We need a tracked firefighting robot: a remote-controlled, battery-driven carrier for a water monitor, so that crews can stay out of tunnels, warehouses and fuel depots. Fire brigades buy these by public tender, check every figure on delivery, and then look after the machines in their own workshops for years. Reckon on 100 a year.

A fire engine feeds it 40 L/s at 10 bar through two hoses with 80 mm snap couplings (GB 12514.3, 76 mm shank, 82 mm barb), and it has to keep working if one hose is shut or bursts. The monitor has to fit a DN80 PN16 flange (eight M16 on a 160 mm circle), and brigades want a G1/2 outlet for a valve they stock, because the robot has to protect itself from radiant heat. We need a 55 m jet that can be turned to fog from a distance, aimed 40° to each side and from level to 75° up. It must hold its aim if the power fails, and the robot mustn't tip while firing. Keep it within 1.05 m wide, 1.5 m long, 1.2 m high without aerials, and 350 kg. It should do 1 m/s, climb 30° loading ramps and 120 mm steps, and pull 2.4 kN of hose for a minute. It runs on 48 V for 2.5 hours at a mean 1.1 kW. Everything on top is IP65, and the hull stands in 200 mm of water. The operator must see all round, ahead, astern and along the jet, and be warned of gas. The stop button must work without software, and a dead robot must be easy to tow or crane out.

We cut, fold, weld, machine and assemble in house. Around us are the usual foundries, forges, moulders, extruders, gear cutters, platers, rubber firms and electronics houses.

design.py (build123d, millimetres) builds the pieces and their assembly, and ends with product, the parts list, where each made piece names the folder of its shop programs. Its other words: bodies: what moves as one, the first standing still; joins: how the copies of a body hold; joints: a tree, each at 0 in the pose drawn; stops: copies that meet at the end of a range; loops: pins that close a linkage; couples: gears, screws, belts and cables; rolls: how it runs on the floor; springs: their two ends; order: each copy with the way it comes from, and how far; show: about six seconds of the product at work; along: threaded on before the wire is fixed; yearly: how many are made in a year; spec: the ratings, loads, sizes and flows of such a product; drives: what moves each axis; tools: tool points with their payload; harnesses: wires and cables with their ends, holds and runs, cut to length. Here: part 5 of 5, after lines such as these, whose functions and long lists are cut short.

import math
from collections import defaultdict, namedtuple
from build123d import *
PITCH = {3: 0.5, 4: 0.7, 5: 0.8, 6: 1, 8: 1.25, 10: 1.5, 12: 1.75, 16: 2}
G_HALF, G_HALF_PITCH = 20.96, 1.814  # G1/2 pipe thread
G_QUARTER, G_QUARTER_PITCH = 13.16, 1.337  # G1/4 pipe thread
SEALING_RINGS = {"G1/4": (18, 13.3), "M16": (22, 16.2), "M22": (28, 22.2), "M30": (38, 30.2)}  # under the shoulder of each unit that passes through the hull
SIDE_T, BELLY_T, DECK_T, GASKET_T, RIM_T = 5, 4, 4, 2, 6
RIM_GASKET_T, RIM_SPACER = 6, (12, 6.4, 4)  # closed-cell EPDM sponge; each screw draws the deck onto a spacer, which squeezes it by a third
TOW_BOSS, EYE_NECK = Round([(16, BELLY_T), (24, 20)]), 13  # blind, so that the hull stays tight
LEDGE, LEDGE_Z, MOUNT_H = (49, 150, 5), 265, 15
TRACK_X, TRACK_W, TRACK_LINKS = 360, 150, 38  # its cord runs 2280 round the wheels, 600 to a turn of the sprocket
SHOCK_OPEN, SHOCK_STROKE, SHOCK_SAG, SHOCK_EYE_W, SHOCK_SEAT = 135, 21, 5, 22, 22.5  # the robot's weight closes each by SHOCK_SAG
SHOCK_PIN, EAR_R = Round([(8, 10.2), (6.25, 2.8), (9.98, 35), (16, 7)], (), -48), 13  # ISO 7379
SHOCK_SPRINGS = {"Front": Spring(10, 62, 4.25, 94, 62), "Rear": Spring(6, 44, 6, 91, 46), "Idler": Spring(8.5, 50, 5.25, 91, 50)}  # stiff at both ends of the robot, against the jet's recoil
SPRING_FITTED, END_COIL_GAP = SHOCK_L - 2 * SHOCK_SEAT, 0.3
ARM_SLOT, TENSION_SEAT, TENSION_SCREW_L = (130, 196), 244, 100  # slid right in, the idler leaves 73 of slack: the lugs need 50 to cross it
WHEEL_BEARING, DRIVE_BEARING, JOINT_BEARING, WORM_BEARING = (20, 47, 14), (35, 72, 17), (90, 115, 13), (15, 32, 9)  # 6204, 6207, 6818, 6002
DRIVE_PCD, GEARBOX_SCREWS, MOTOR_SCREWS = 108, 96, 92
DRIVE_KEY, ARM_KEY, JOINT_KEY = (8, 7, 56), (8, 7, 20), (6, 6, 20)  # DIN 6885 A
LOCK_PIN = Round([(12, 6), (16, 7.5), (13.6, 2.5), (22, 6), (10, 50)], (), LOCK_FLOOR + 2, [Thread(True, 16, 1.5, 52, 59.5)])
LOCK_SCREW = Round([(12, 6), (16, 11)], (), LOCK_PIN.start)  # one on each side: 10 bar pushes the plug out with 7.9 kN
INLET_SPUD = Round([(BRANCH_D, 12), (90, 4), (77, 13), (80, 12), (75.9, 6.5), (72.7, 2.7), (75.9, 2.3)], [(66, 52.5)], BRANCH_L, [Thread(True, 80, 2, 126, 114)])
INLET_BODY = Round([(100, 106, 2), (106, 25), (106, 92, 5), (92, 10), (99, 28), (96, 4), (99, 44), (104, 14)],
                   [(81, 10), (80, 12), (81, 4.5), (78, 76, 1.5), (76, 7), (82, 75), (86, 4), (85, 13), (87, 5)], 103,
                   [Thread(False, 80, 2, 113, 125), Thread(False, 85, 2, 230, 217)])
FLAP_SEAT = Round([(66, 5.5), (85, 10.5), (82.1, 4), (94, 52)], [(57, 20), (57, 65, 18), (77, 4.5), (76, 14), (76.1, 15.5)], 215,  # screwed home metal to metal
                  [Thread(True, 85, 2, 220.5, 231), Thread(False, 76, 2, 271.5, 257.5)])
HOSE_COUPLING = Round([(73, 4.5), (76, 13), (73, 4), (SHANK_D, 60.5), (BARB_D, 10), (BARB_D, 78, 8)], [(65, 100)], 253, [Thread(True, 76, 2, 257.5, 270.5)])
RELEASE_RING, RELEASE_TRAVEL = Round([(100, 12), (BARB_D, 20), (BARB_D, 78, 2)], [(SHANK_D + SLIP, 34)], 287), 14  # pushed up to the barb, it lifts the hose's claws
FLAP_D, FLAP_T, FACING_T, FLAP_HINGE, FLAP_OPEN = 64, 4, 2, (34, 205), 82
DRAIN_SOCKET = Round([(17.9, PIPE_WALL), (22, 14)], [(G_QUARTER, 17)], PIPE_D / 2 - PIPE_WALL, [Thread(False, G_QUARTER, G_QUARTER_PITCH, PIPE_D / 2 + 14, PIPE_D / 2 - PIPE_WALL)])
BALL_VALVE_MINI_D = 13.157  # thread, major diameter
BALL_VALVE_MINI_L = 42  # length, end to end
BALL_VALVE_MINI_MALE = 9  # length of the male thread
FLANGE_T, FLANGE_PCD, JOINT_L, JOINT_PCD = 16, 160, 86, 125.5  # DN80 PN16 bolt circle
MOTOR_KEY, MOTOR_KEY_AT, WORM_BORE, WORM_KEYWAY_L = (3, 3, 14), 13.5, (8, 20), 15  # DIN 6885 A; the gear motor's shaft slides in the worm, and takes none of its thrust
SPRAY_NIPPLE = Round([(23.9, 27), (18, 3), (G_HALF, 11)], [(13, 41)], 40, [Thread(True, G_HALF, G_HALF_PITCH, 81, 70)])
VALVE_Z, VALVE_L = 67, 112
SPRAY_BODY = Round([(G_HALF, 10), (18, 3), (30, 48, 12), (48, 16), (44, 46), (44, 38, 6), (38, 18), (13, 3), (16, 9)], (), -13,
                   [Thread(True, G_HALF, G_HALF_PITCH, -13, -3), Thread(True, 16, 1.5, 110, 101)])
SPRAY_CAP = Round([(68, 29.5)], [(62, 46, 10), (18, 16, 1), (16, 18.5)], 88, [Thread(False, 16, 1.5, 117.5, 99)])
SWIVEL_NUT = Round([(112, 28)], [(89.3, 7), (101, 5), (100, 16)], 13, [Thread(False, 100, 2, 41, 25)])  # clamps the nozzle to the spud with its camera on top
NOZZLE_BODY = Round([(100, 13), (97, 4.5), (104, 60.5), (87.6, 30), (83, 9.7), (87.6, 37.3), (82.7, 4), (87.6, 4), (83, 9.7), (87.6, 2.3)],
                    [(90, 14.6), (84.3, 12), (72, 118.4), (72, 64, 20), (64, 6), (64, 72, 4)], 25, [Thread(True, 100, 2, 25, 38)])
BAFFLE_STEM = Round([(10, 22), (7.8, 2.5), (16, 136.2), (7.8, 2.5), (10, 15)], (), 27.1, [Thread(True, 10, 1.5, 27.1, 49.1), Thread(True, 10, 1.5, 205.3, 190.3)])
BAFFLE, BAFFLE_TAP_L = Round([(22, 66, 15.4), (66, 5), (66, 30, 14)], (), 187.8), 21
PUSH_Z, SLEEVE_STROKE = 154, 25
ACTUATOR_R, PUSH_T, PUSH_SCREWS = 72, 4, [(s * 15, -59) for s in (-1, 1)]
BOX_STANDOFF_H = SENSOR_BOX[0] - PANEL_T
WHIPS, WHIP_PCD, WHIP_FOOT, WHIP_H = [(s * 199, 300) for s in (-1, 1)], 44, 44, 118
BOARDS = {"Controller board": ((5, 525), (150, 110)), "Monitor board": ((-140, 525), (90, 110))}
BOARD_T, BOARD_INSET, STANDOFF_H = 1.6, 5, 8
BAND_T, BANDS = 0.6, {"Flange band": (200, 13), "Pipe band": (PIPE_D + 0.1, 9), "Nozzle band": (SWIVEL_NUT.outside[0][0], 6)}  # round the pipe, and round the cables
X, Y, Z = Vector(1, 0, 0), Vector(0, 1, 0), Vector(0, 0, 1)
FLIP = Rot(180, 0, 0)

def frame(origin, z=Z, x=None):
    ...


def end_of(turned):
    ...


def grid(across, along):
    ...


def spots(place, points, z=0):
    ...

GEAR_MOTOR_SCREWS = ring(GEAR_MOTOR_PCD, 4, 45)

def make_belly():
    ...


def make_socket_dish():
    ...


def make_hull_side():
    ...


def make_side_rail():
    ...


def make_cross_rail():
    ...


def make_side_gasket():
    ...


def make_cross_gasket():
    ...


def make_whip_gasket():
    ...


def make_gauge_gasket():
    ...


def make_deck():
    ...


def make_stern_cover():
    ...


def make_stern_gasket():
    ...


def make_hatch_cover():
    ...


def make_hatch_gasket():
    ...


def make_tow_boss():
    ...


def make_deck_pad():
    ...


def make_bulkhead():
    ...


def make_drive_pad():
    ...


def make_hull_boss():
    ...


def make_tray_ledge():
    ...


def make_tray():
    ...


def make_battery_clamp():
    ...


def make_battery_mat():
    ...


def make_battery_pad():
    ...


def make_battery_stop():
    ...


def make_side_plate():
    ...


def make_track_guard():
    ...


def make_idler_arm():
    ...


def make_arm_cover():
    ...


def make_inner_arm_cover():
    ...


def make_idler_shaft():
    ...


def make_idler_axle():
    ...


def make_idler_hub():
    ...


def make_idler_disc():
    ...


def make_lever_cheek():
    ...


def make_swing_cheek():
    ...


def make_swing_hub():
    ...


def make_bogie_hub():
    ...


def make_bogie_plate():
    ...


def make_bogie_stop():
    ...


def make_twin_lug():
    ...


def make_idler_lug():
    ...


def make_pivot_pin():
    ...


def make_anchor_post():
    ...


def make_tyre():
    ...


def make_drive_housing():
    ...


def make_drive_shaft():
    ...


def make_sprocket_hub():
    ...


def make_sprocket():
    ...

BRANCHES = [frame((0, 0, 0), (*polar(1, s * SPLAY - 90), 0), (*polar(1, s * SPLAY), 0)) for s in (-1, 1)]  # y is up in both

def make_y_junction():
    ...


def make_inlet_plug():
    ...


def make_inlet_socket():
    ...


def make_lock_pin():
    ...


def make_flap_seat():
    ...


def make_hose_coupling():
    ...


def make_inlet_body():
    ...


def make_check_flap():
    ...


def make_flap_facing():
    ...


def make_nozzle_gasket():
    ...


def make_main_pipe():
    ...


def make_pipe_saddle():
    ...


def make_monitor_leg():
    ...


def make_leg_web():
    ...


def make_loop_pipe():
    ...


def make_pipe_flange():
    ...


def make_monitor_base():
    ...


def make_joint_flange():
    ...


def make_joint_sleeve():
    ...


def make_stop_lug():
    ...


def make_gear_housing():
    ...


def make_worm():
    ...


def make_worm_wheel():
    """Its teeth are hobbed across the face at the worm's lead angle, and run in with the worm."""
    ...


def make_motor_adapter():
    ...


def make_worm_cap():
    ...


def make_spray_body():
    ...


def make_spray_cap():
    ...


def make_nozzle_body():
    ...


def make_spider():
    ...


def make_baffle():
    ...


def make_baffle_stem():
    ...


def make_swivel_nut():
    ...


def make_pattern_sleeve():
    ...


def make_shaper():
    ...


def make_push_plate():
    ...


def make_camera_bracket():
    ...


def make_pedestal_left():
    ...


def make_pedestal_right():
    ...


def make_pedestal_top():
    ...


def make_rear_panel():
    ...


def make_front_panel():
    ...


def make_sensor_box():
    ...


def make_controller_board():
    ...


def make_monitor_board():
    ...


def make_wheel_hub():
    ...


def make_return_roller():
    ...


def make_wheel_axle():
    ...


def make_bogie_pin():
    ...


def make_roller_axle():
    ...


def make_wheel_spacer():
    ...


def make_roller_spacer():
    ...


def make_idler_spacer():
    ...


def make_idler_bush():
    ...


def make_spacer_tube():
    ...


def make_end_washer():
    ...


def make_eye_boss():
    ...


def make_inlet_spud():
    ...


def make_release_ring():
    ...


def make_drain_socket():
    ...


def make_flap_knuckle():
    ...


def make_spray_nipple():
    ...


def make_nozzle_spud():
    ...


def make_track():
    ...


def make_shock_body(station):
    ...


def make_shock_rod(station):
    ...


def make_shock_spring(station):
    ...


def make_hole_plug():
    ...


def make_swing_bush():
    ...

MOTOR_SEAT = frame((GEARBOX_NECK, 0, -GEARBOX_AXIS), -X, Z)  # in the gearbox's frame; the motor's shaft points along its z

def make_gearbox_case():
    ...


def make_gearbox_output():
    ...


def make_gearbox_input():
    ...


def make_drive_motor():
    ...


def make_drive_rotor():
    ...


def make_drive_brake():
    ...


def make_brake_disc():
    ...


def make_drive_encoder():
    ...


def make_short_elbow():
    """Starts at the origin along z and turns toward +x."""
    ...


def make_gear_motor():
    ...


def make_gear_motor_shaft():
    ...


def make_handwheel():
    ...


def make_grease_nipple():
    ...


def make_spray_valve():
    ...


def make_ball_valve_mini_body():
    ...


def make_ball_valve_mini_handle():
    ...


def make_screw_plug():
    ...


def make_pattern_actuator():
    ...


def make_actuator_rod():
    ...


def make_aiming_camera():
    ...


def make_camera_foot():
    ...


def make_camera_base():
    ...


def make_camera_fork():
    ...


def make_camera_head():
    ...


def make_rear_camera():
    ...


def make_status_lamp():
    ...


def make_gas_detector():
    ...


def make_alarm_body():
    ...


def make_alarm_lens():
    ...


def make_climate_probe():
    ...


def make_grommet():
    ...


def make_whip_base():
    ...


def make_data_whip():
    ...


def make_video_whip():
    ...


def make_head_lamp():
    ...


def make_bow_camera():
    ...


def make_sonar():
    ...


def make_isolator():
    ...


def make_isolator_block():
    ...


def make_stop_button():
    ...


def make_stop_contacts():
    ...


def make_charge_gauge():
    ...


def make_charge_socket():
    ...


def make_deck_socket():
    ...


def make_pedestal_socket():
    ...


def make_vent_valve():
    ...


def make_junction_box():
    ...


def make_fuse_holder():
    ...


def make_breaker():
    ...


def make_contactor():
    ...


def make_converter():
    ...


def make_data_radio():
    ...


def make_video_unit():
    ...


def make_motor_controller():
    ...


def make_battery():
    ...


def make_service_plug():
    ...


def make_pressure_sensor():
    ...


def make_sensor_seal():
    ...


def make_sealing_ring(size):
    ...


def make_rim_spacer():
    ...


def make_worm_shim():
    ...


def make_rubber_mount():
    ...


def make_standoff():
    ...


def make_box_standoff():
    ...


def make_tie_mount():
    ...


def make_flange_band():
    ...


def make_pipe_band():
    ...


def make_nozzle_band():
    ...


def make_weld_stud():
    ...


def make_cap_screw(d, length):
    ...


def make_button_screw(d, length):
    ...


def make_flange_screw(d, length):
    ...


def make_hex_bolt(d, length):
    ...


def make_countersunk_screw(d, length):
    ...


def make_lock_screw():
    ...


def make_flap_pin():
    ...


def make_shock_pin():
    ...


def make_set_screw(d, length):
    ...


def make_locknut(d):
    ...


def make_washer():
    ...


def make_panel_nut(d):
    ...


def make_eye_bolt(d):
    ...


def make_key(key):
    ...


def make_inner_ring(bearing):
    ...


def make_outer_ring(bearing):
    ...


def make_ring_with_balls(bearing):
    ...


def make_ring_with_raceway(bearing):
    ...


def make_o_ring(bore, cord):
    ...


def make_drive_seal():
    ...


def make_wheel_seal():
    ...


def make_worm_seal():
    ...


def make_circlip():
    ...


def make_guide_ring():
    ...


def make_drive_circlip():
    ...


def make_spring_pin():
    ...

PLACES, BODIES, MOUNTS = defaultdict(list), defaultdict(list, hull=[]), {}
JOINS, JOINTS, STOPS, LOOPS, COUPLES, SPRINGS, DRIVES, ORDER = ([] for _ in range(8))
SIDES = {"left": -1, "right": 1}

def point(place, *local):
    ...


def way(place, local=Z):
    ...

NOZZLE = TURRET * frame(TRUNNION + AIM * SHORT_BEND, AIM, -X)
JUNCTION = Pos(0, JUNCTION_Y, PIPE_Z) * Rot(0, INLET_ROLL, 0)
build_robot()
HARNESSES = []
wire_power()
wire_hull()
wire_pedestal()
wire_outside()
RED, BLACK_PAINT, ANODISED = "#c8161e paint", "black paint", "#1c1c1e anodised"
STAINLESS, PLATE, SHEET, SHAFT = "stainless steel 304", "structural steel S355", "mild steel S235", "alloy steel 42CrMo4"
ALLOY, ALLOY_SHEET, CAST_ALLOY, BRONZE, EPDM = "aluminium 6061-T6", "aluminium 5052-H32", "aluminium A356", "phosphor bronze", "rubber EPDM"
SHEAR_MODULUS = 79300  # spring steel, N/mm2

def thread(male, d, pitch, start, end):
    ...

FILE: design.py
def tapped(d, places, depth, pitch=None):
    return [thread(False, d, pitch or PITCH[d], point(at), point(at, 0, 0, -depth)) for at in places]


def stud(d, length, pitch=1.5):
    return [thread(True, d, pitch, (0, 0, 0), (0, 0, -length))]


def made(material, finish, *names):
    entries = {name: {"folder": name.lower().replace(" ", "_"), "material": material, "finish": finish} for name in names}
    for name in set(names) & set(THREADED):
        entries[name]["threads"] = [thread(t.male, t.d, t.pitch, (0, 0, t.start), (0, 0, t.end)) for t in THREADED[name].threads]
    return entries


def bought(what, material, finish, grams, threads=(), **words):
    return {"bought": what, "material": material, "finish": finish, "grams": grams, **({"threads": threads} if threads else {}), **words}


def shock(station):
    wire, outside, coils, free, seat = SHOCK_SPRINGS[station]
    rate = SHEAR_MODULUS * wire ** 4 / (8 * (outside - wire) ** 3 * coils)
    name = (f"coil-over shock absorber {SHOCK_OPEN} mm, stroke {SHOCK_STROKE}, bushed eyes, spring {rate:.0f} N/mm, free length {free}, fitted {SPRING_FITTED:g}, "
            "chrome-silicon wire EN 10270-2 FDSiCr, ends closed and ground, preset, shot-peened, zinc flake")
    seat_grams = round(0.035 * seat ** 2)
    return {f"{station} shock body": bought(name, "steel", "chrome", 190 + seat_grams), f"{station} shock rod": bought(name, "steel", "chrome", 100 + seat_grams),
            f"{station} shock spring": bought(name, "spring steel", "zinc steel", round(0.0194 * wire ** 2 * (outside - wire) * (coils + 1.5)))}


THREADED = {"Inlet spud": INLET_SPUD, "Inlet body": INLET_BODY, "Flap seat": FLAP_SEAT, "Hose coupling": HOSE_COUPLING, "Swivel nut": SWIVEL_NUT, "Nozzle body": NOZZLE_BODY, "Baffle stem": BAFFLE_STEM,
            "Drain socket": DRAIN_SOCKET, "Spray nipple": SPRAY_NIPPLE, "Spray body": SPRAY_BODY, "Spray cap": SPRAY_CAP, "Lock pin": LOCK_PIN}
GEARBOX = "right-angle hypoid gearbox 24:1, 200 N m, hollow shaft 30 mm"
MOTOR = "brushless motor 48 V 1 kW 3000 rpm, 110 frame, with 24 V spring-applied brake 10 N m and encoder"
GEAR_MOTOR = "sealed planetary gear motor 42 mm, 24 V, 66 rpm, 4.5 N m, 2.8 A, keyed 8 mm shaft, with batteryless multi-turn absolute SSI encoder, IP67"
ACTUATOR = "electric linear actuator 24 V, 500 N, 4 mm/s, stroke 25, with end switches, IP67"
PAN_TILT = "vehicle pan-tilt camera 1080p with two geared servo motors, 12 V 18 W, IP66, on a damped foot"
ALARM = "sound-and-light alarm 12 V 2 W, M16, IP65"
PACK = "lithium battery pack 48 V 60 Ah with BMS protection, thermistor, fused charging port and touch-proof service plug, steel case"
DRAIN_COCK = "mini ball valve G1/4, male to female, T handle, 15 bar"
STANDARD = {"Cap screw": "ISO4762", "Button screw": "ISO7380", "Countersunk screw": "ISO10642", "Hex bolt": "ISO4017", "Set screw": "ISO4026", "Locknut": "ISO7040", "O-ring": "ORING"}

PIECES = {
    **made(STAINLESS, RED, "Belly", "Hull side", "Side rail", "Cross rail", "Bulkhead", "Battery stop", "Socket dish", "Hull boss", "Tow boss", "Eye boss", "Drive pad", "Tray ledge", "Deck", "Deck pad", "Hatch cover", "Stern cover",
           "Main pipe", "Inlet socket", "Pipe flange", "Pipe saddle", "Monitor leg", "Leg web", "Drain socket", "Y junction", "Inlet plug", "Inlet spud",
           "Monitor base", "Joint sleeve", "Joint flange", "Stop lug", "Loop pipe", "Nozzle spud"),
    **made(STAINLESS, "stainless steel", "Spray nipple", "Swivel nut", "Lock pin", "Check flap", "Flap knuckle", "Spider", "Baffle stem", "Push plate", "Wheel spacer", "Roller spacer", "Idler spacer", "End washer"),
    **made(PLATE, RED, "Track guard"),
    **made(STAINLESS, BLACK_PAINT, "Idler shaft", "Lever cheek"),
    **made(PLATE, BLACK_PAINT, "Side plate", "Anchor post", "Twin lug", "Idler lug", "Swing cheek", "Swing hub", "Bogie hub", "Bogie stop", "Bogie plate", "Sprocket", "Sprocket hub"),
    **made(PLATE, "zinc steel", "Spacer tube"),
    **made(SHAFT, "zinc steel", "Wheel axle", "Roller axle", "Idler axle", "Bogie pin", "Pivot pin"),
    **made(SHAFT, "nickel-plated steel", "Drive shaft", "Worm"),
    **made(SHEET, RED, "Pedestal left", "Pedestal right", "Pedestal top", "Rear panel", "Front panel", "Sensor box"),
    **made(ALLOY, RED, "Idler arm", "Worm cap", "Motor adapter"),
    **made(ALLOY, ANODISED, "Wheel hub", "Return roller", "Idler hub", "Idler disc", "Drive housing", "Inlet body", "Flap seat", "Hose coupling", "Release ring",
           "Nozzle body", "Pattern sleeve", "Baffle", "Spray body", "Spray cap"),
    **made(CAST_ALLOY, RED, "Arm cover", "Inner arm cover", "Gear housing"),
    **made(ALLOY_SHEET, "aluminium", "Tray", "Battery clamp"),
    **made(ALLOY_SHEET, ANODISED, "Camera bracket"),
    **made(BRONZE, "bronze", "Idler bush", "Worm wheel"),
    **made(EPDM, "black rubber", "Stern gasket", "Whip gasket", "Gauge gasket", "Hatch gasket", "Battery mat", "Nozzle gasket", "Flap facing", "Shaper"),
    **made("rubber NR", "black rubber", "Tyre"),
    **made("foam", "black foam", "Side gasket", "Cross gasket", "Battery pad"),
    **made("FR4", "green", *BOARDS),
    **{name: {"bought": f"{STANDARD[kind]} {size}", "finish": "black rubber" if kind == "O-ring" else "stainless steel"} for name in PLACES for kind, _, size in [name.rpartition(" ")] if kind in STANDARD},
    **{f"Panel nut M{d}": bought(f"panel nut M{d} x 1.5", "brass", "nickel-plated", d / 3, tapped(d, [Pos(0, 0, 4)], 4, 1.5)) for d in (16, 22, 30)},
    **{f"Sealing ring {size}": bought(f"flat sealing ring {bore:.0f} x {outside} x {GASKET_T}, EPDM", EPDM, "black rubber", round(0.0018 * (outside ** 2 - bore ** 2), 1)) for size, (outside, bore) in SEALING_RINGS.items()},
    "Eye bolt M8": bought("swivel eye bolt M8, grade 8, working load 200 kg in any direction, zinc flake", "alloy steel", "zinc steel", 57, stud(8, EYE_NECK, PITCH[8])),
    "Rim spacer": bought("spacer ring {1} x {0} x {2}, A2".format(*RIM_SPACER), STAINLESS, "stainless steel", 2.6),
    "Worm shim": bought("laminated shim ring 27 x 32 x 1, peeled in layers of 0.05", STAINLESS, "stainless steel", 0.9),
    **{f"{name} key": bought("parallel key DIN 6885 A {} x {} x {}".format(*key), "steel C45", "steel", round(math.prod(key) * 0.0075)) for name, key in (("Drive", DRIVE_KEY), ("Arm", ARM_KEY), ("Joint", JOINT_KEY), ("Motor", MOTOR_KEY))},
    **{f"Worm bearing {part} ring": {"bought": "BEARING 6002"} for part in ("inner", "outer")},
    **{f"Wheel bearing {part} ring": bought("ball bearing 6204-2RS, 20 x 47 x 14", "bearing steel 100Cr6", "steel", grams) for part, grams in (("inner", 35), ("outer", 71))},
    **{f"Drive bearing {part} ring": bought("ball bearing 6207-2RS, 35 x 72 x 17", "bearing steel 100Cr6", "steel", grams) for part, grams in (("inner", 90), ("outer", 200))},
    **{f"Joint bearing {part} ring": bought("ball bearing 6818-2RS, 90 x 115 x 13", "bearing steel 100Cr6", "steel", grams) for part, grams in (("inner", 105), ("outer", 175))},
    **{f"Thrust bearing {part} ring": bought("four-point contact ball bearing QJ1818, 90 x 115 x 13", "bearing steel 100Cr6", "steel", grams) for part, grams in (("inner", 115), ("outer", 195))},
    "Washer": bought("heavy washer DIN 7349 M12, A2", STAINLESS, "stainless steel", 27),
    "Flange screw M8x16": bought("button head screw M8 x 16 with captive washer, A2", STAINLESS, "stainless steel", 14, stud(8, 16, PITCH[8])),
    "Weld stud": bought("weld stud M6 x 16, ISO 13918 PT, A2", STAINLESS, "stainless steel", 3.5, stud(6, -16, PITCH[6])),
    "Standoff": bought("hexagon standoff M3 x 8, male-female", "brass", "nickel-plated", 1.7, stud(3, 5, PITCH[3]) + tapped(3, [Pos(0, 0, STANDOFF_H)], 6)),
    "Box standoff": bought(f"hexagon standoff M4 x {BOX_STANDOFF_H}, male-female", "brass", "nickel-plated", 22, stud(4, 6, PITCH[4]) + tapped(4, [Pos(0, 0, BOX_STANDOFF_H)], 8)),
    "Rubber mount": bought("rubber buffer 15 x 15, M4 stud and M4 hole", "steel and rubber", "black rubber", 7, stud(4, 5, PITCH[4]) + tapped(4, [Pos(0, 0, MOUNT_H)], 6)),
    "Lock screw": bought("dog-point socket screw M16 x 1.5 x 17, A4", STAINLESS, "stainless steel", 20, [thread(True, 16, 1.5, (0, 0, end_of(LOCK_SCREW)), (0, 0, LOCK_PIN.threads[0].start))]),
    "Flap pin": bought("dowel pin ISO 2338 4 h8 x 55, A2", STAINLESS, "stainless steel", 5.5),
    "Circlip": bought("shaft circlip DIN 471 90 x 3, groove 86.5 x 3.15, stainless", "stainless spring steel 301", "stainless steel", 45),
    "Drive circlip": bought("bore circlip DIN 472 72 x 2.5, groove 75 x 2.65", "spring steel", "blackened steel", 19),
    "Spring pin": bought("spring pin ISO 8752 4 x 26", "stainless spring steel 301", "stainless steel", 1.6),
    "Grease nipple": bought("grease nipple M6 x 1", STAINLESS, "stainless steel", 3, stud(6, 5, PITCH[6])),
    "Drive seal": bought("rotary shaft seal 35 x 52 x 7, type A, nbr, rustproof garter", "rubber NBR", "black rubber", 15),
    "Wheel seal": bought("rotary shaft seal 28 x 47 x 7, type A, nbr", "rubber NBR", "black rubber", 13),
    "Worm seal": bought("rotary shaft seal 15 x 26 x 7, type A, nbr", "rubber NBR", "black rubber", 5),
    "Sensor seal": bought("flat sealing ring 12 x 19 x 2, EPDM", EPDM, "black rubber", 0.4),
    "Grommet": bought("rubber grommet for a 20 mm hole, 20 x 15, 3 mm panel", "rubber", "black rubber", 2, flexible=True),
    **{name: bought("double-loop stainless cable tie, 4.8 mm", STAINLESS, "stainless steel", round(sum(loops) / 12), flexible=True) for name, loops in BANDS.items()},
    "Hole plug": bought("blanking plug for an 8 mm hole, red silicone", "silicone", "#c8161e plastic", 0.3),
    "Tie mount": bought("aluminium cable tie mount 19 x 19, for epoxy", "aluminium", "aluminium", 4),
    "Swing bush": bought("flanged sintered bronze bush 20 x 25 x 16", "sintered bronze", "bronze", 24),
    "Track": bought(f"rubber track belt {TRACK_W} x 60 x {TRACK_LINKS}, aramid cord, steel-cored bars", "rubber", "black rubber", 8700),
    **{piece: entry for station in SHOCK_SPRINGS for piece, entry in shock(station).items()},
    "Shock pin": bought("shoulder screw 10 x 35, M8, ISO 7379, 12.9, zinc flake", "alloy steel 12.9", "zinc steel", 36, [thread(True, 8, PITCH[8], (0, 0, SHOCK_PIN.start + SHOCK_PIN.outside[0][1]), (0, 0, SHOCK_PIN.start))]),
    "Tension screw": bought("socket head screw M8 x 100, threaded to the head, A2-70", STAINLESS, "stainless steel", 39, stud(8, TENSION_SCREW_L, PITCH[8])),
    "Gearbox case": bought(GEARBOX, "cast iron", "grey paint", 5600, tapped(8, spots(MOTOR_SEAT * FLIP, grid(MOTOR_SCREWS, MOTOR_SCREWS)), 12)),
    "Gearbox output": bought(GEARBOX, "steel", "steel", 1450),
    "Gearbox input": bought(GEARBOX, "steel", "steel", 280),
    "Drive motor": bought(MOTOR, "steel and aluminium", BLACK_PAINT, 4600),
    "Drive rotor": bought(MOTOR, "steel", "steel", 2200),
    "Drive brake": bought(MOTOR, "steel", "zinc steel", 900),
    "Brake disc": bought(MOTOR, "steel", "blackened steel", 80),
    "Drive encoder": bought(MOTOR, "aluminium", "black plastic", 90),
    "Short elbow": bought("butt-weld elbow DN80 90 degrees, short radius, 88.9 x 3", STAINLESS, RED, 770),
    "Gear motor": bought(GEAR_MOTOR, "steel", RED, 720, tapped(4, spots(Pos(), GEAR_MOTOR_SCREWS), 8)),
    "Gear motor shaft": bought(GEAR_MOTOR, "steel C45", "steel", 12),
    "Handwheel": bought("three-spoke handwheel 130 mm, bore 12", "aluminium", BLACK_PAINT, 260),
    "Spray valve": bought("solenoid water valve G1/2 with strainer, 16 bar, 24 V 8 W, closed at rest, IP65", "brass", "black plastic", 620, tapped(G_HALF, [FLIP, Pos(0, 0, VALVE_L)], 15, G_HALF_PITCH)),
    "Drain cock": bought(DRAIN_COCK, "brass", "nickel-plated", 62, [thread(s < 0, BALL_VALVE_MINI_D, G_QUARTER_PITCH, X * s * BALL_VALVE_MINI_L / 2, X * s * (BALL_VALVE_MINI_L / 2 - BALL_VALVE_MINI_MALE)) for s in (-1, 1)]),
    "Drain handle": bought(DRAIN_COCK, "aluminium", RED, 7),
    "Screw plug": bought("hexagon screw plug DIN 910 G1/4, A2", STAINLESS, "stainless steel", 21, stud(G_QUARTER, 8, G_QUARTER_PITCH)),
    "Guide ring": bought("split guide ring 88 x 83 x 9.5, bronze-filled PTFE", "PTFE", "#6b5536 plastic", 19),
    "Pattern actuator": bought(ACTUATOR, "aluminium", ANODISED, 330),
    "Actuator rod": bought(ACTUATOR, STAINLESS, "stainless steel", 22, tapped(5, [Pos(0, -ACTUATOR_R, PUSH_Z - PUSH_T)], 10)),
    "Aiming camera": bought("bullet camera 12 V 2 W, IP68", "aluminium", ANODISED, 120, tapped(4, [frame((0, -20, s * 15), -Y) for s in (-1, 1)], 7)),
    "Camera foot": bought(PAN_TILT, "aluminium", BLACK_PAINT, 500),
    "Camera base": bought(PAN_TILT, "aluminium", "white paint", 600),
    "Camera fork": bought(PAN_TILT, "aluminium", "white paint", 1200),
    "Camera head": bought(PAN_TILT, "aluminium", "white paint", 700),
    "Rear camera": bought("reversing camera with LED lamps, 12 V 6 W, IP68", "aluminium", BLACK_PAINT, 300, stud(16, 12)),
    "Bow camera": bought("driving camera 12 V 2 W, IP68, on a hollow stud", "aluminium", BLACK_PAINT, 220, stud(16, 14)),
    "Head lamp": bought("LED work lamp 12 V 16 W, IP68, on a stirrup with a hollow stud", "aluminium", BLACK_PAINT, 560, stud(16, 14)),
    "Status lamp": bought("dome signal lamp 52 mm, green LED 12 V 1 W, 22 mm neck, IP65", "PC", "#8cf08c plastic", 45, stud(22, 22)),
    "Gas detector": bought("flameproof gas detector, CO and flammables, 12 V 2 W, CAN, IP65", "aluminium", "#7f8894 paint", 1900),
    "Alarm body": bought(ALARM, STAINLESS, "stainless steel", 170, stud(16, 10)),
    "Alarm lens": bought(ALARM, "PC", "#c01820 plastic", 20),
    "Climate probe": bought("temperature and humidity probe 12 V 0.3 W, CAN, M16, IP65", STAINLESS, "stainless steel", 50, stud(16, 12)),
    "Pressure sensor": bought("pressure transmitter 16 bar, 5 V, M12 x 1.5, IP65", STAINLESS, "#8c1016 paint", 80, stud(12, 10)),
    "Sonar": bought("ultrasonic obstacle sensor M30, 12 V 0.5 W, 0-10 V output, IP67", "brass", "black plastic", 110, stud(30, 40)),
    "Whip base": bought("sprung aerial base with coaxial lead, IP67", STAINLESS, "stainless steel", 300, tapped(6, [Pos(0, 0, WHIP_H)], 12)),
    "Data whip": bought("whip aerial for the data radio, 640 mm", "stainless spring steel 301", "dark grey paint", 55, stud(6, 10, 1)),
    "Video whip": bought("whip aerial for the video radio, 780 mm", "stainless spring steel 301", "dark grey paint", 58, stud(6, 10, 1)),
    "Isolator": bought("rotary knob for a battery isolator, 22 mm, IP67", "PA6-GF30", "black plastic", 60, stud(22, 14)),
    "Isolator block": bought("battery isolator with thermal circuit breaker 60 V 80 A, reset by its knob", "PA6-GF30", "black plastic", 160, tapped(22, [Pos(0, 0, -DECK_T)], 11, 1.5)),
    "Stop button": bought("emergency stop head 22 mm, 40 mm mushroom, twist release, IP67", "PA6", "#a01018 plastic", 45, stud(22, 14)),
    "Stop contacts": bought("emergency stop contact block 2 NC, positive opening, 24 V 6 A", "PA6", "grey plastic", 30, tapped(22, [Pos(0, 0, -DECK_T)], 11, 1.5)),
    "Charge gauge": bought("battery charge display 12 V 0.5 W, IP67", "aluminium", "aluminium", 140),
    "Charge socket": bought("charging socket 60 V 20 A with two 5 A pins and screw cap, M30, IP67", "aluminium", "#8c1016 paint", 110, stud(30, 22)),
    "Deck socket": bought("M12 panel socket with leads, M16 neck, IP67", "brass", "nickel-plated", 25, stud(16, 12)),
    "Pedestal socket": bought("M23 panel socket with leads, M22 neck, IP67", "brass", "nickel-plated", 60, stud(22, 12)),
    "Vent valve": bought("battery enclosure vent M30 x 1.5: ePTFE breather membrane, and a relief valve that opens at 4 kPa, IP68", "aluminium", "aluminium", 55, stud(30, 12)),
    "Junction box": bought("potted M12 junction box, 5 ports and 3 trunks, IP67", "aluminium", "#7f8894 paint", 350),
    "Battery": bought(PACK, "steel", "dark blue paint", 30000),
    "Service plug": bought(PACK, "PBT-GF30", "#e87010 plastic", 90),
    "Fuse holder": bought("fuse holder with 125 A 58 V slow fuse", "PBT-GF30", "black plastic", 70),
    **{f"{name} breaker": bought(f"self-resetting thermal circuit breaker {amps} A 58 V, M6 studs", "PBT-GF30", "black plastic", 70) for name, amps in (("Drive", 40), ("Converter", 10))},
    "Contactor": bought("DC contactor 100 A with precharge and mirror contact, 12 V 4 W coil", "PBT-GF30", "black plastic", 380),
    "Converter": bought("fused DC-DC converter 48 V to 24 V 10 A and 12 V 10 A", "aluminium", "aluminium", 520),
    "Data radio": bought("data radio modem 12 V 3 W", "aluminium", "#2850a0 anodised", 130),
    "Video unit": bought("four-channel video encoder and transmitter 12 V 12 W", "aluminium", ANODISED, 340),
    "Motor controller": bought("brushless motor controller 48 V, 30 A, 60 A peak, CAN, 24 V safe-torque-off input", "aluminium", ANODISED, 950),
}

WATER_BAR = 10
PIECES["Baffle"]["threads"] = tapped(10, [Pos(0, 0, BAFFLE.start) * FLIP], BAFFLE_TAP_L)


def copies(piece, shape):
    return [Part(shape.wrapped.Moved(place.wrapped)) for place in PLACES[piece]]


product = {
    "name": "Tracked firefighting robot",
    "yearly": 100,
    "pieces": PIECES,
    "bodies": BODIES,
    "joins": JOINS,
    "joints": JOINTS,
    "stops": STOPS,
    "loops": LOOPS,
    "couples": COUPLES,
    "springs": SPRINGS,
    "drives": DRIVES,
    "rolls": {"along": [0, 1, 0], "wheels": [[f"{label} rear wheel 1", f"Tyre-{n}"] for label, n in zip(SIDES, (1, 9))], "driven_by": "left rear wheel 1"},
    "tools": [{"on": "Baffle-1", "at": point(NOZZLE, 0, 0, end_of(BAFFLE)), "payload_kg": 4}],  # the water in the barrel, or a foam tube
    "harnesses": HARNESSES,
    "order": ORDER,
    "show": [
        {"move": {"left track": 360, "right track": 360, "camera pan": 60}, "seconds": 1.6},
        {"move": {"slew": 45, "elevation": -35, "camera pan": 37, "camera tilt": 10}, "seconds": 1.4},
        {"move": {"slew": -30, "elevation": -15, "pattern": SLEEVE_STROKE, "camera pan": -38, "camera tilt": 30}, "seconds": 1.6},
        {"move": {"slew": 0, "elevation": 35, "pattern": 0, "camera pan": 0, "camera tilt": 70}, "seconds": 1.4},
    ],
    "spec": {
        "size": [None, 931, None], "grams": 297000, "volts": 48, "watts": 1100, "run_hours": 2.5,  # watts: the mean over a call-out
        "ip": 65,  # the upper works; the hull is sealed for wading
        "mates": [["Pipe flange-1", f"PCD {FLANGE_PCD}"], ["Spray nipple-1", "G1/2"]],
        # the fire engine opens and shuts the water; a flap only shuts its inlet against water from the other hose
        "flows": [{"of": "water", "bar": WATER_BAR, "in": point(JUNCTION * at, 0, 0, end_of(HOSE_COUPLING) - 5), "out": point(NOZZLE, 26, 0, end_of(NOZZLE_BODY) - 8),
                   "open": {f"{label} flap": FLAP_OPEN}, "shut": {f"{label} flap": 0}} for label, at in zip(SIDES, BRANCHES)],
        "loads": [{"on": "Nozzle body-1", "newtons": 1700, "way": way(NOZZLE, -Z), "at": point(NOZZLE, 0, 0, end_of(NOZZLE_BODY))},  # the jet's recoil at 40 L/s
                  *[{"on": f"Eye bolt M8-{n}", "newtons": 1200, "way": [0, -1, 0]} for n in (1, 2)],  # the greatest pull, 2.4 kN for a minute
                  {"on": "Hose coupling-2", "newtons": 2400, "way": [0, -1, 0], "at": point(JUNCTION * BRANCHES[1], 0, 0, end_of(RELEASE_RING) + RELEASE_TRAVEL)},  # the same on one snagged hose
                  *[{"in": name, "bar": WATER_BAR} for name in ("Main pipe-1", "Y junction-1", "Inlet body-1", "Nozzle body-1")]],
    },
}

if __name__ == "__main__":
    assembly = Compound(children=[
        *copies("Belly", make_belly()),  # Belly
        *copies("Bulkhead", make_bulkhead()),  # Bulkhead
        *copies("Socket dish", make_socket_dish()),  # Socket dish
        *copies("Tow boss", make_tow_boss()),  # Tow boss
        *copies("Battery stop", make_battery_stop()),  # Battery stop
        *copies("Hull side", make_hull_side()),  # Hull side
        *copies("Hull boss", make_hull_boss()),  # Hull boss
        *copies("Drive pad", make_drive_pad()),  # Drive pad
        *copies("Tray ledge", make_tray_ledge()),  # Tray ledge
        *copies("Weld stud", make_weld_stud()),  # Weld stud
        *copies("Side rail", make_side_rail()),  # Side rail
        *copies("Cross rail", make_cross_rail()),  # Cross rail
        *copies("Eye bolt M8", make_eye_bolt(8)),  # Eye bolt M8
        *copies("Drive shaft", make_drive_shaft()),  # Drive shaft
        *copies("Drive housing", make_drive_housing()),  # Drive housing
        *copies("Drive bearing inner ring", make_ring_with_balls(DRIVE_BEARING)),  # Drive bearing inner ring
        *copies("Drive bearing outer ring", make_ring_with_raceway(DRIVE_BEARING)),  # Drive bearing outer ring
        *copies("Drive seal", make_drive_seal()),  # Drive seal
        *copies("Drive circlip", make_drive_circlip()),  # Drive circlip
        *copies("O-ring 79x3", make_o_ring(79, 3)),  # O-ring 79x3
        *copies("Drive key", make_key(DRIVE_KEY)),  # Drive key
        *copies("Cap screw M8x30", make_cap_screw(8, 30)),  # Cap screw M8x30
        *copies("Gearbox case", make_gearbox_case()),  # Gearbox case
        *copies("Gearbox output", make_gearbox_output()),  # Gearbox output
        *copies("Gearbox input", make_gearbox_input()),  # Gearbox input
        *copies("Drive motor", make_drive_motor()),  # Drive motor
        *copies("Drive rotor", make_drive_rotor()),  # Drive rotor
        *copies("Drive brake", make_drive_brake()),  # Drive brake
        *copies("Brake disc", make_brake_disc()),  # Brake disc
        *copies("Drive encoder", make_drive_encoder()),  # Drive encoder
        *copies("Cap screw M8x20", make_cap_screw(8, 20)),  # Cap screw M8x20
        *copies("Sprocket hub", make_sprocket_hub()),  # Sprocket hub
        *copies("Sprocket", make_sprocket()),  # Sprocket
        *copies("End washer", make_end_washer()),  # End washer
        *copies("Hex bolt M12x30", make_hex_bolt(12, 30)),  # Hex bolt M12x30
        *copies("Side plate", make_side_plate()),  # Side plate
        *copies("Anchor post", make_anchor_post()),  # Anchor post
        *copies("Twin lug", make_twin_lug()),  # Twin lug
        *copies("Idler lug", make_idler_lug()),  # Idler lug
        *copies("Idler bush", make_idler_bush()),  # Idler bush
        *copies("Idler shaft", make_idler_shaft()),  # Idler shaft
        *copies("Lever cheek", make_lever_cheek()),  # Lever cheek
        *copies("Idler shock body", make_shock_body("Idler")),  # Idler shock body
        *copies("Idler shock rod", make_shock_rod("Idler")),  # Idler shock rod
        *copies("Idler shock spring", make_shock_spring("Idler")),  # Idler shock spring
        *copies("Rear shock body", make_shock_body("Rear")),  # Rear shock body
        *copies("Rear shock rod", make_shock_rod("Rear")),  # Rear shock rod
        *copies("Rear shock spring", make_shock_spring("Rear")),  # Rear shock spring
        *copies("Front shock body", make_shock_body("Front")),  # Front shock body
        *copies("Front shock rod", make_shock_rod("Front")),  # Front shock rod
        *copies("Front shock spring", make_shock_spring("Front")),  # Front shock spring
        *copies("Shock pin", make_shock_pin()),  # Shock pin
        *copies("Locknut M8", make_locknut(8)),  # Locknut M8
        *copies("Pivot pin", make_pivot_pin()),  # Pivot pin
        *copies("Flange screw M8x16", make_flange_screw(8, 16)),  # Flange screw M8x16
        *copies("Swing cheek", make_swing_cheek()),  # Swing cheek
        *copies("Swing hub", make_swing_hub()),  # Swing hub
        *copies("Bogie hub", make_bogie_hub()),  # Bogie hub
        *copies("Bogie stop", make_bogie_stop()),  # Bogie stop
        *copies("Swing bush", make_swing_bush()),  # Swing bush
        *copies("Bogie pin", make_bogie_pin()),  # Bogie pin
        *copies("Bogie plate", make_bogie_plate()),  # Bogie plate
        *copies("Wheel hub", make_wheel_hub()),  # Wheel hub
        *copies("Wheel axle", make_wheel_axle()),  # Wheel axle
        *copies("Wheel bearing inner ring", make_inner_ring(WHEEL_BEARING)),  # Wheel bearing inner ring
        *copies("Wheel bearing outer ring", make_outer_ring(WHEEL_BEARING)),  # Wheel bearing outer ring
        *copies("Wheel seal", make_wheel_seal()),  # Wheel seal
        *copies("Wheel spacer", make_wheel_spacer()),  # Wheel spacer
        *copies("Tyre", make_tyre()),  # Tyre
        *copies("Locknut M12", make_locknut(12)),  # Locknut M12
        *copies("Return roller", make_return_roller()),  # Return roller
        *copies("Roller axle", make_roller_axle()),  # Roller axle
        *copies("Roller spacer", make_roller_spacer()),  # Roller spacer
        *copies("Washer", make_washer()),  # Washer
        *copies("Spacer tube", make_spacer_tube()),  # Spacer tube
        *copies("Track guard", make_track_guard()),  # Track guard
        *copies("Idler hub", make_idler_hub()),  # Idler hub
        *copies("Idler axle", make_idler_axle()),  # Idler axle
        *copies("Idler spacer", make_idler_spacer()),  # Idler spacer
        *copies("Idler disc", make_idler_disc()),  # Idler disc
        *copies("Cap screw M8x90", make_cap_screw(8, 90)),  # Cap screw M8x90
        *copies("Arm key", make_key(ARM_KEY)),  # Arm key
        *copies("Idler arm", make_idler_arm()),  # Idler arm
        *copies("Set screw M8x20", make_set_screw(8, 20)),  # Set screw M8x20
        *copies("Arm cover", make_arm_cover()),  # Arm cover
        *copies("Inner arm cover", make_inner_arm_cover()),  # Inner arm cover
        *copies("Hole plug", make_hole_plug()),  # Hole plug
        *copies("Countersunk screw M4x12", make_countersunk_screw(4, 12)),  # Countersunk screw M4x12
        *copies("Tension screw", make_cap_screw(8, TENSION_SCREW_L)),  # Tension screw
        *copies("Hex bolt M12x180", make_hex_bolt(12, 180)),  # Hex bolt M12x180
        *copies("Track", make_track()),  # Track
        *copies("Motor controller", make_motor_controller()),  # Motor controller
        *copies("Locknut M6", make_locknut(6)),  # Locknut M6
        *copies("Charge socket", make_charge_socket()),  # Charge socket
        *copies("Panel nut M30", make_panel_nut(30)),  # Panel nut M30
        *copies("Sonar", make_sonar()),  # Sonar
        *copies("Tie mount", make_tie_mount()),  # Tie mount
        *copies("Battery mat", make_battery_mat()),  # Battery mat
        *copies("Battery", make_battery()),  # Battery
        *copies("Battery clamp", make_battery_clamp()),  # Battery clamp
        *copies("Battery pad", make_battery_pad()),  # Battery pad
        *copies("Button screw M5x10", make_button_screw(5, 10)),  # Button screw M5x10
        *copies("Fuse holder", make_fuse_holder()),  # Fuse holder
        *copies("Converter breaker", make_breaker()),  # Converter breaker
        *copies("Drive breaker", make_breaker()),  # Drive breaker
        *copies("Button screw M4x8", make_button_screw(4, 8)),  # Button screw M4x8
        *copies("Contactor", make_contactor()),  # Contactor
        *copies("Converter", make_converter()),  # Converter
        *copies("Data radio", make_data_radio()),  # Data radio
        *copies("Tray", make_tray()),  # Tray
        *copies("Video unit", make_video_unit()),  # Video unit
        *copies("Standoff", make_standoff()),  # Standoff
        *copies("Controller board", make_controller_board()),  # Controller board
        *copies("Button screw M3x6", make_button_screw(3, 6)),  # Button screw M3x6
        *copies("Monitor board", make_monitor_board()),  # Monitor board
        *copies("Rubber mount", make_rubber_mount()),  # Rubber mount
        *copies("Deck", make_deck()),  # Deck
        *copies("Deck pad", make_deck_pad()),  # Deck pad
        *copies("Isolator", make_isolator()),  # Isolator
        *copies("Isolator block", make_isolator_block()),  # Isolator block
        *copies("Stop button", make_stop_button()),  # Stop button
        *copies("Stop contacts", make_stop_contacts()),  # Stop contacts
        *copies("Charge gauge", make_charge_gauge()),  # Charge gauge
        *copies("Button screw M3x12", make_button_screw(3, 12)),  # Button screw M3x12
        *copies("Head lamp", make_head_lamp()),  # Head lamp
        *copies("Panel nut M16", make_panel_nut(16)),  # Panel nut M16
        *copies("Bow camera", make_bow_camera()),  # Bow camera
        *copies("Deck socket", make_deck_socket()),  # Deck socket
        *copies("Pedestal socket", make_pedestal_socket()),  # Pedestal socket
        *copies("Panel nut M22", make_panel_nut(22)),  # Panel nut M22
        *copies("Whip base", make_whip_base()),  # Whip base
        *copies("Junction box", make_junction_box()),  # Junction box
        *copies("Side gasket", make_side_gasket()),  # Side gasket
        *copies("Cross gasket", make_cross_gasket()),  # Cross gasket
        *copies("Whip gasket", make_whip_gasket()),  # Whip gasket
        *copies("Gauge gasket", make_gauge_gasket()),  # Gauge gasket
        *copies("Button screw M6x16", make_button_screw(6, 16)),  # Button screw M6x16
        *copies("Button screw M6x20", make_button_screw(6, 20)),  # Button screw M6x20
        *copies("Hatch gasket", make_hatch_gasket()),  # Hatch gasket
        *copies("Hatch cover", make_hatch_cover()),  # Hatch cover
        *copies("Button screw M4x10", make_button_screw(4, 10)),  # Button screw M4x10
        *copies("Eye boss", make_eye_boss()),  # Eye boss
        *copies("Rim spacer", make_rim_spacer()),  # Rim spacer
        *copies("Stern gasket", make_stern_gasket()),  # Stern gasket
        *copies("Stern cover", make_stern_cover()),  # Stern cover
        *copies("Service plug", make_service_plug()),  # Service plug
        *copies("Vent valve", make_vent_valve()),  # Vent valve
        *copies("Sealing ring G1/4", make_sealing_ring("G1/4")),  # Sealing ring G1/4
        *copies("Sealing ring M16", make_sealing_ring("M16")),  # Sealing ring M16
        *copies("Sealing ring M22", make_sealing_ring("M22")),  # Sealing ring M22
        *copies("Sealing ring M30", make_sealing_ring("M30")),  # Sealing ring M30
        *copies("Main pipe", make_main_pipe()),  # Main pipe

        *copies("Inlet socket", make_inlet_socket()),  # Inlet socket
        *copies("Short elbow", make_short_elbow()),  # Short elbow
        *copies("Pipe flange", make_pipe_flange()),  # Pipe flange
        *copies("Pipe saddle", make_pipe_saddle()),  # Pipe saddle
        *copies("Monitor leg", make_monitor_leg()),  # Monitor leg
        *copies("Leg web", make_leg_web()),  # Leg web
        *copies("Drain socket", make_drain_socket()),  # Drain socket
        *copies("Drain cock", make_ball_valve_mini_body()),  # Drain cock
        *copies("Drain handle", make_ball_valve_mini_handle()),  # Drain handle
        *copies("Joint sleeve", make_joint_sleeve()),  # Joint sleeve
        *copies("Stop lug", make_stop_lug()),  # Stop lug
        *copies("Loop pipe", make_loop_pipe()),  # Loop pipe
        *copies("Joint flange", make_joint_flange()),  # Joint flange
        *copies("Spray nipple", make_spray_nipple()),  # Spray nipple
        *copies("Nozzle spud", make_nozzle_spud()),  # Nozzle spud
        *copies("Swivel nut", make_swivel_nut()),  # Swivel nut
        *copies("O-ring 94x2", make_o_ring(94, 2)),  # O-ring 94x2
        *copies("Gear housing", make_gear_housing()),  # Gear housing
        *copies("Thrust bearing inner ring", make_ring_with_balls(JOINT_BEARING)),  # Thrust bearing inner ring
        *copies("Thrust bearing outer ring", make_ring_with_raceway(JOINT_BEARING)),  # Thrust bearing outer ring
        *copies("Joint bearing inner ring", make_ring_with_balls(JOINT_BEARING)),  # Joint bearing inner ring
        *copies("Joint bearing outer ring", make_ring_with_raceway(JOINT_BEARING)),  # Joint bearing outer ring
        *copies("Joint key", make_key(JOINT_KEY)),  # Joint key
        *copies("Worm wheel", make_worm_wheel()),  # Worm wheel
        *copies("Circlip", make_circlip()),  # Circlip
        *copies("O-ring 82x3", make_o_ring(82.4, 3)),  # O-ring 82x3
        *copies("Cap screw M6x12", make_cap_screw(6, 12)),  # Cap screw M6x12
        *copies("Grease nipple", make_grease_nipple()),  # Grease nipple
        *copies("Worm", make_worm()),  # Worm
        *copies("Worm bearing inner ring", make_inner_ring(WORM_BEARING)),  # Worm bearing inner ring
        *copies("Worm bearing outer ring", make_outer_ring(WORM_BEARING)),  # Worm bearing outer ring
        *copies("Worm cap", make_worm_cap()),  # Worm cap
        *copies("Worm seal", make_worm_seal()),  # Worm seal
        *copies("Cap screw M4x16", make_cap_screw(4, 16)),  # Cap screw M4x16
        *copies("Handwheel", make_handwheel()),  # Handwheel
        *copies("Spring pin", make_spring_pin()),  # Spring pin
        *copies("Motor adapter", make_motor_adapter()),  # Motor adapter
        *copies("Gear motor", make_gear_motor()),  # Gear motor
        *copies("Gear motor shaft", make_gear_motor_shaft()),  # Gear motor shaft
        *copies("Cap screw M4x20", make_cap_screw(4, 20)),  # Cap screw M4x20
        *copies("Motor key", make_key(MOTOR_KEY)),  # Motor key
        *copies("Worm shim", make_worm_shim()),  # Worm shim
        *copies("Set screw M5x6", make_set_screw(5, 6)),  # Set screw M5x6
        *copies("Monitor base", make_monitor_base()),  # Monitor base
        *copies("Cap screw M6x20", make_cap_screw(6, 20)),  # Cap screw M6x20
        *copies("O-ring 91x3", make_o_ring(91, 3)),  # O-ring 91x3
        *copies("Spider", make_spider()),  # Spider
        *copies("Baffle stem", make_baffle_stem()),  # Baffle stem
        *copies("Locknut M10", make_locknut(10)),  # Locknut M10
        *copies("Nozzle body", make_nozzle_body()),  # Nozzle body
        *copies("Nozzle gasket", make_nozzle_gasket()),  # Nozzle gasket
        *copies("Baffle", make_baffle()),  # Baffle
        *copies("Guide ring", make_guide_ring()),  # Guide ring
        *copies("Pattern actuator", make_pattern_actuator()),  # Pattern actuator
        *copies("Actuator rod", make_actuator_rod()),  # Actuator rod
        *copies("Pattern sleeve", make_pattern_sleeve()),  # Pattern sleeve
        *copies("Push plate", make_push_plate()),  # Push plate
        *copies("Cap screw M5x12", make_cap_screw(5, 12)),  # Cap screw M5x12
        *copies("Shaper", make_shaper()),  # Shaper
        *copies("Camera bracket", make_camera_bracket()),  # Camera bracket
        *copies("Aiming camera", make_aiming_camera()),  # Aiming camera
        *copies("Spray valve", make_spray_valve()),  # Spray valve
        *copies("Spray body", make_spray_body()),  # Spray body
        *copies("Spray cap", make_spray_cap()),  # Spray cap
        *copies("Flange band", make_flange_band()),  # Flange band
        *copies("Pipe band", make_pipe_band()),  # Pipe band
        *copies("Nozzle band", make_nozzle_band()),  # Nozzle band
        *copies("Hex bolt M16x30", make_hex_bolt(16, 30)),  # Hex bolt M16x30
        *copies("Pedestal top", make_pedestal_top()),  # Pedestal top
        *copies("Pedestal left", make_pedestal_left()),  # Pedestal left
        *copies("Pedestal right", make_pedestal_right()),  # Pedestal right
        *copies("Gas detector", make_gas_detector()),  # Gas detector
        *copies("Climate probe", make_climate_probe()),  # Climate probe
        *copies("Grommet", make_grommet()),  # Grommet
        *copies("Sensor box", make_sensor_box()),  # Sensor box
        *copies("Alarm body", make_alarm_body()),  # Alarm body
        *copies("Alarm lens", make_alarm_lens()),  # Alarm lens
        *copies("Box standoff", make_box_standoff()),  # Box standoff
        *copies("Camera foot", make_camera_foot()),  # Camera foot
        *copies("Camera base", make_camera_base()),  # Camera base
        *copies("Camera fork", make_camera_fork()),  # Camera fork
        *copies("Camera head", make_camera_head()),  # Camera head
        *copies("Rear panel", make_rear_panel()),  # Rear panel
        *copies("Rear camera", make_rear_camera()),  # Rear camera
        *copies("Status lamp", make_status_lamp()),  # Status lamp
        *copies("Front panel", make_front_panel()),  # Front panel
        *copies("Y junction", make_y_junction()),  # Y junction
        *copies("Inlet plug", make_inlet_plug()),  # Inlet plug
        *copies("Inlet spud", make_inlet_spud()),  # Inlet spud
        *copies("O-ring 95x3", make_o_ring(95, 3)),  # O-ring 95x3
        *copies("Check flap", make_check_flap()),  # Check flap
        *copies("Flap knuckle", make_flap_knuckle()),  # Flap knuckle
        *copies("Flap facing", make_flap_facing()),  # Flap facing
        *copies("O-ring 72x2", make_o_ring(72.4, 2)),  # O-ring 72x2
        *copies("Set screw M5x12", make_set_screw(5, 12)),  # Set screw M5x12
        *copies("Screw plug", make_screw_plug()),  # Screw plug
        *copies("Inlet body", make_inlet_body()),  # Inlet body
        *copies("Flap pin", make_flap_pin()),  # Flap pin
        *copies("Hose coupling", make_hose_coupling()),  # Hose coupling
        *copies("Release ring", make_release_ring()),  # Release ring
        *copies("Flap seat", make_flap_seat()),  # Flap seat
        *copies("Sensor seal", make_sensor_seal()),  # Sensor seal
        *copies("Pressure sensor", make_pressure_sensor()),  # Pressure sensor
        *copies("Lock pin", make_lock_pin()),  # Lock pin
        *copies("Lock screw", make_lock_screw()),  # Lock screw
        *copies("Data whip", make_data_whip()),  # Data whip
        *copies("Video whip", make_video_whip()),  # Video whip
    ])
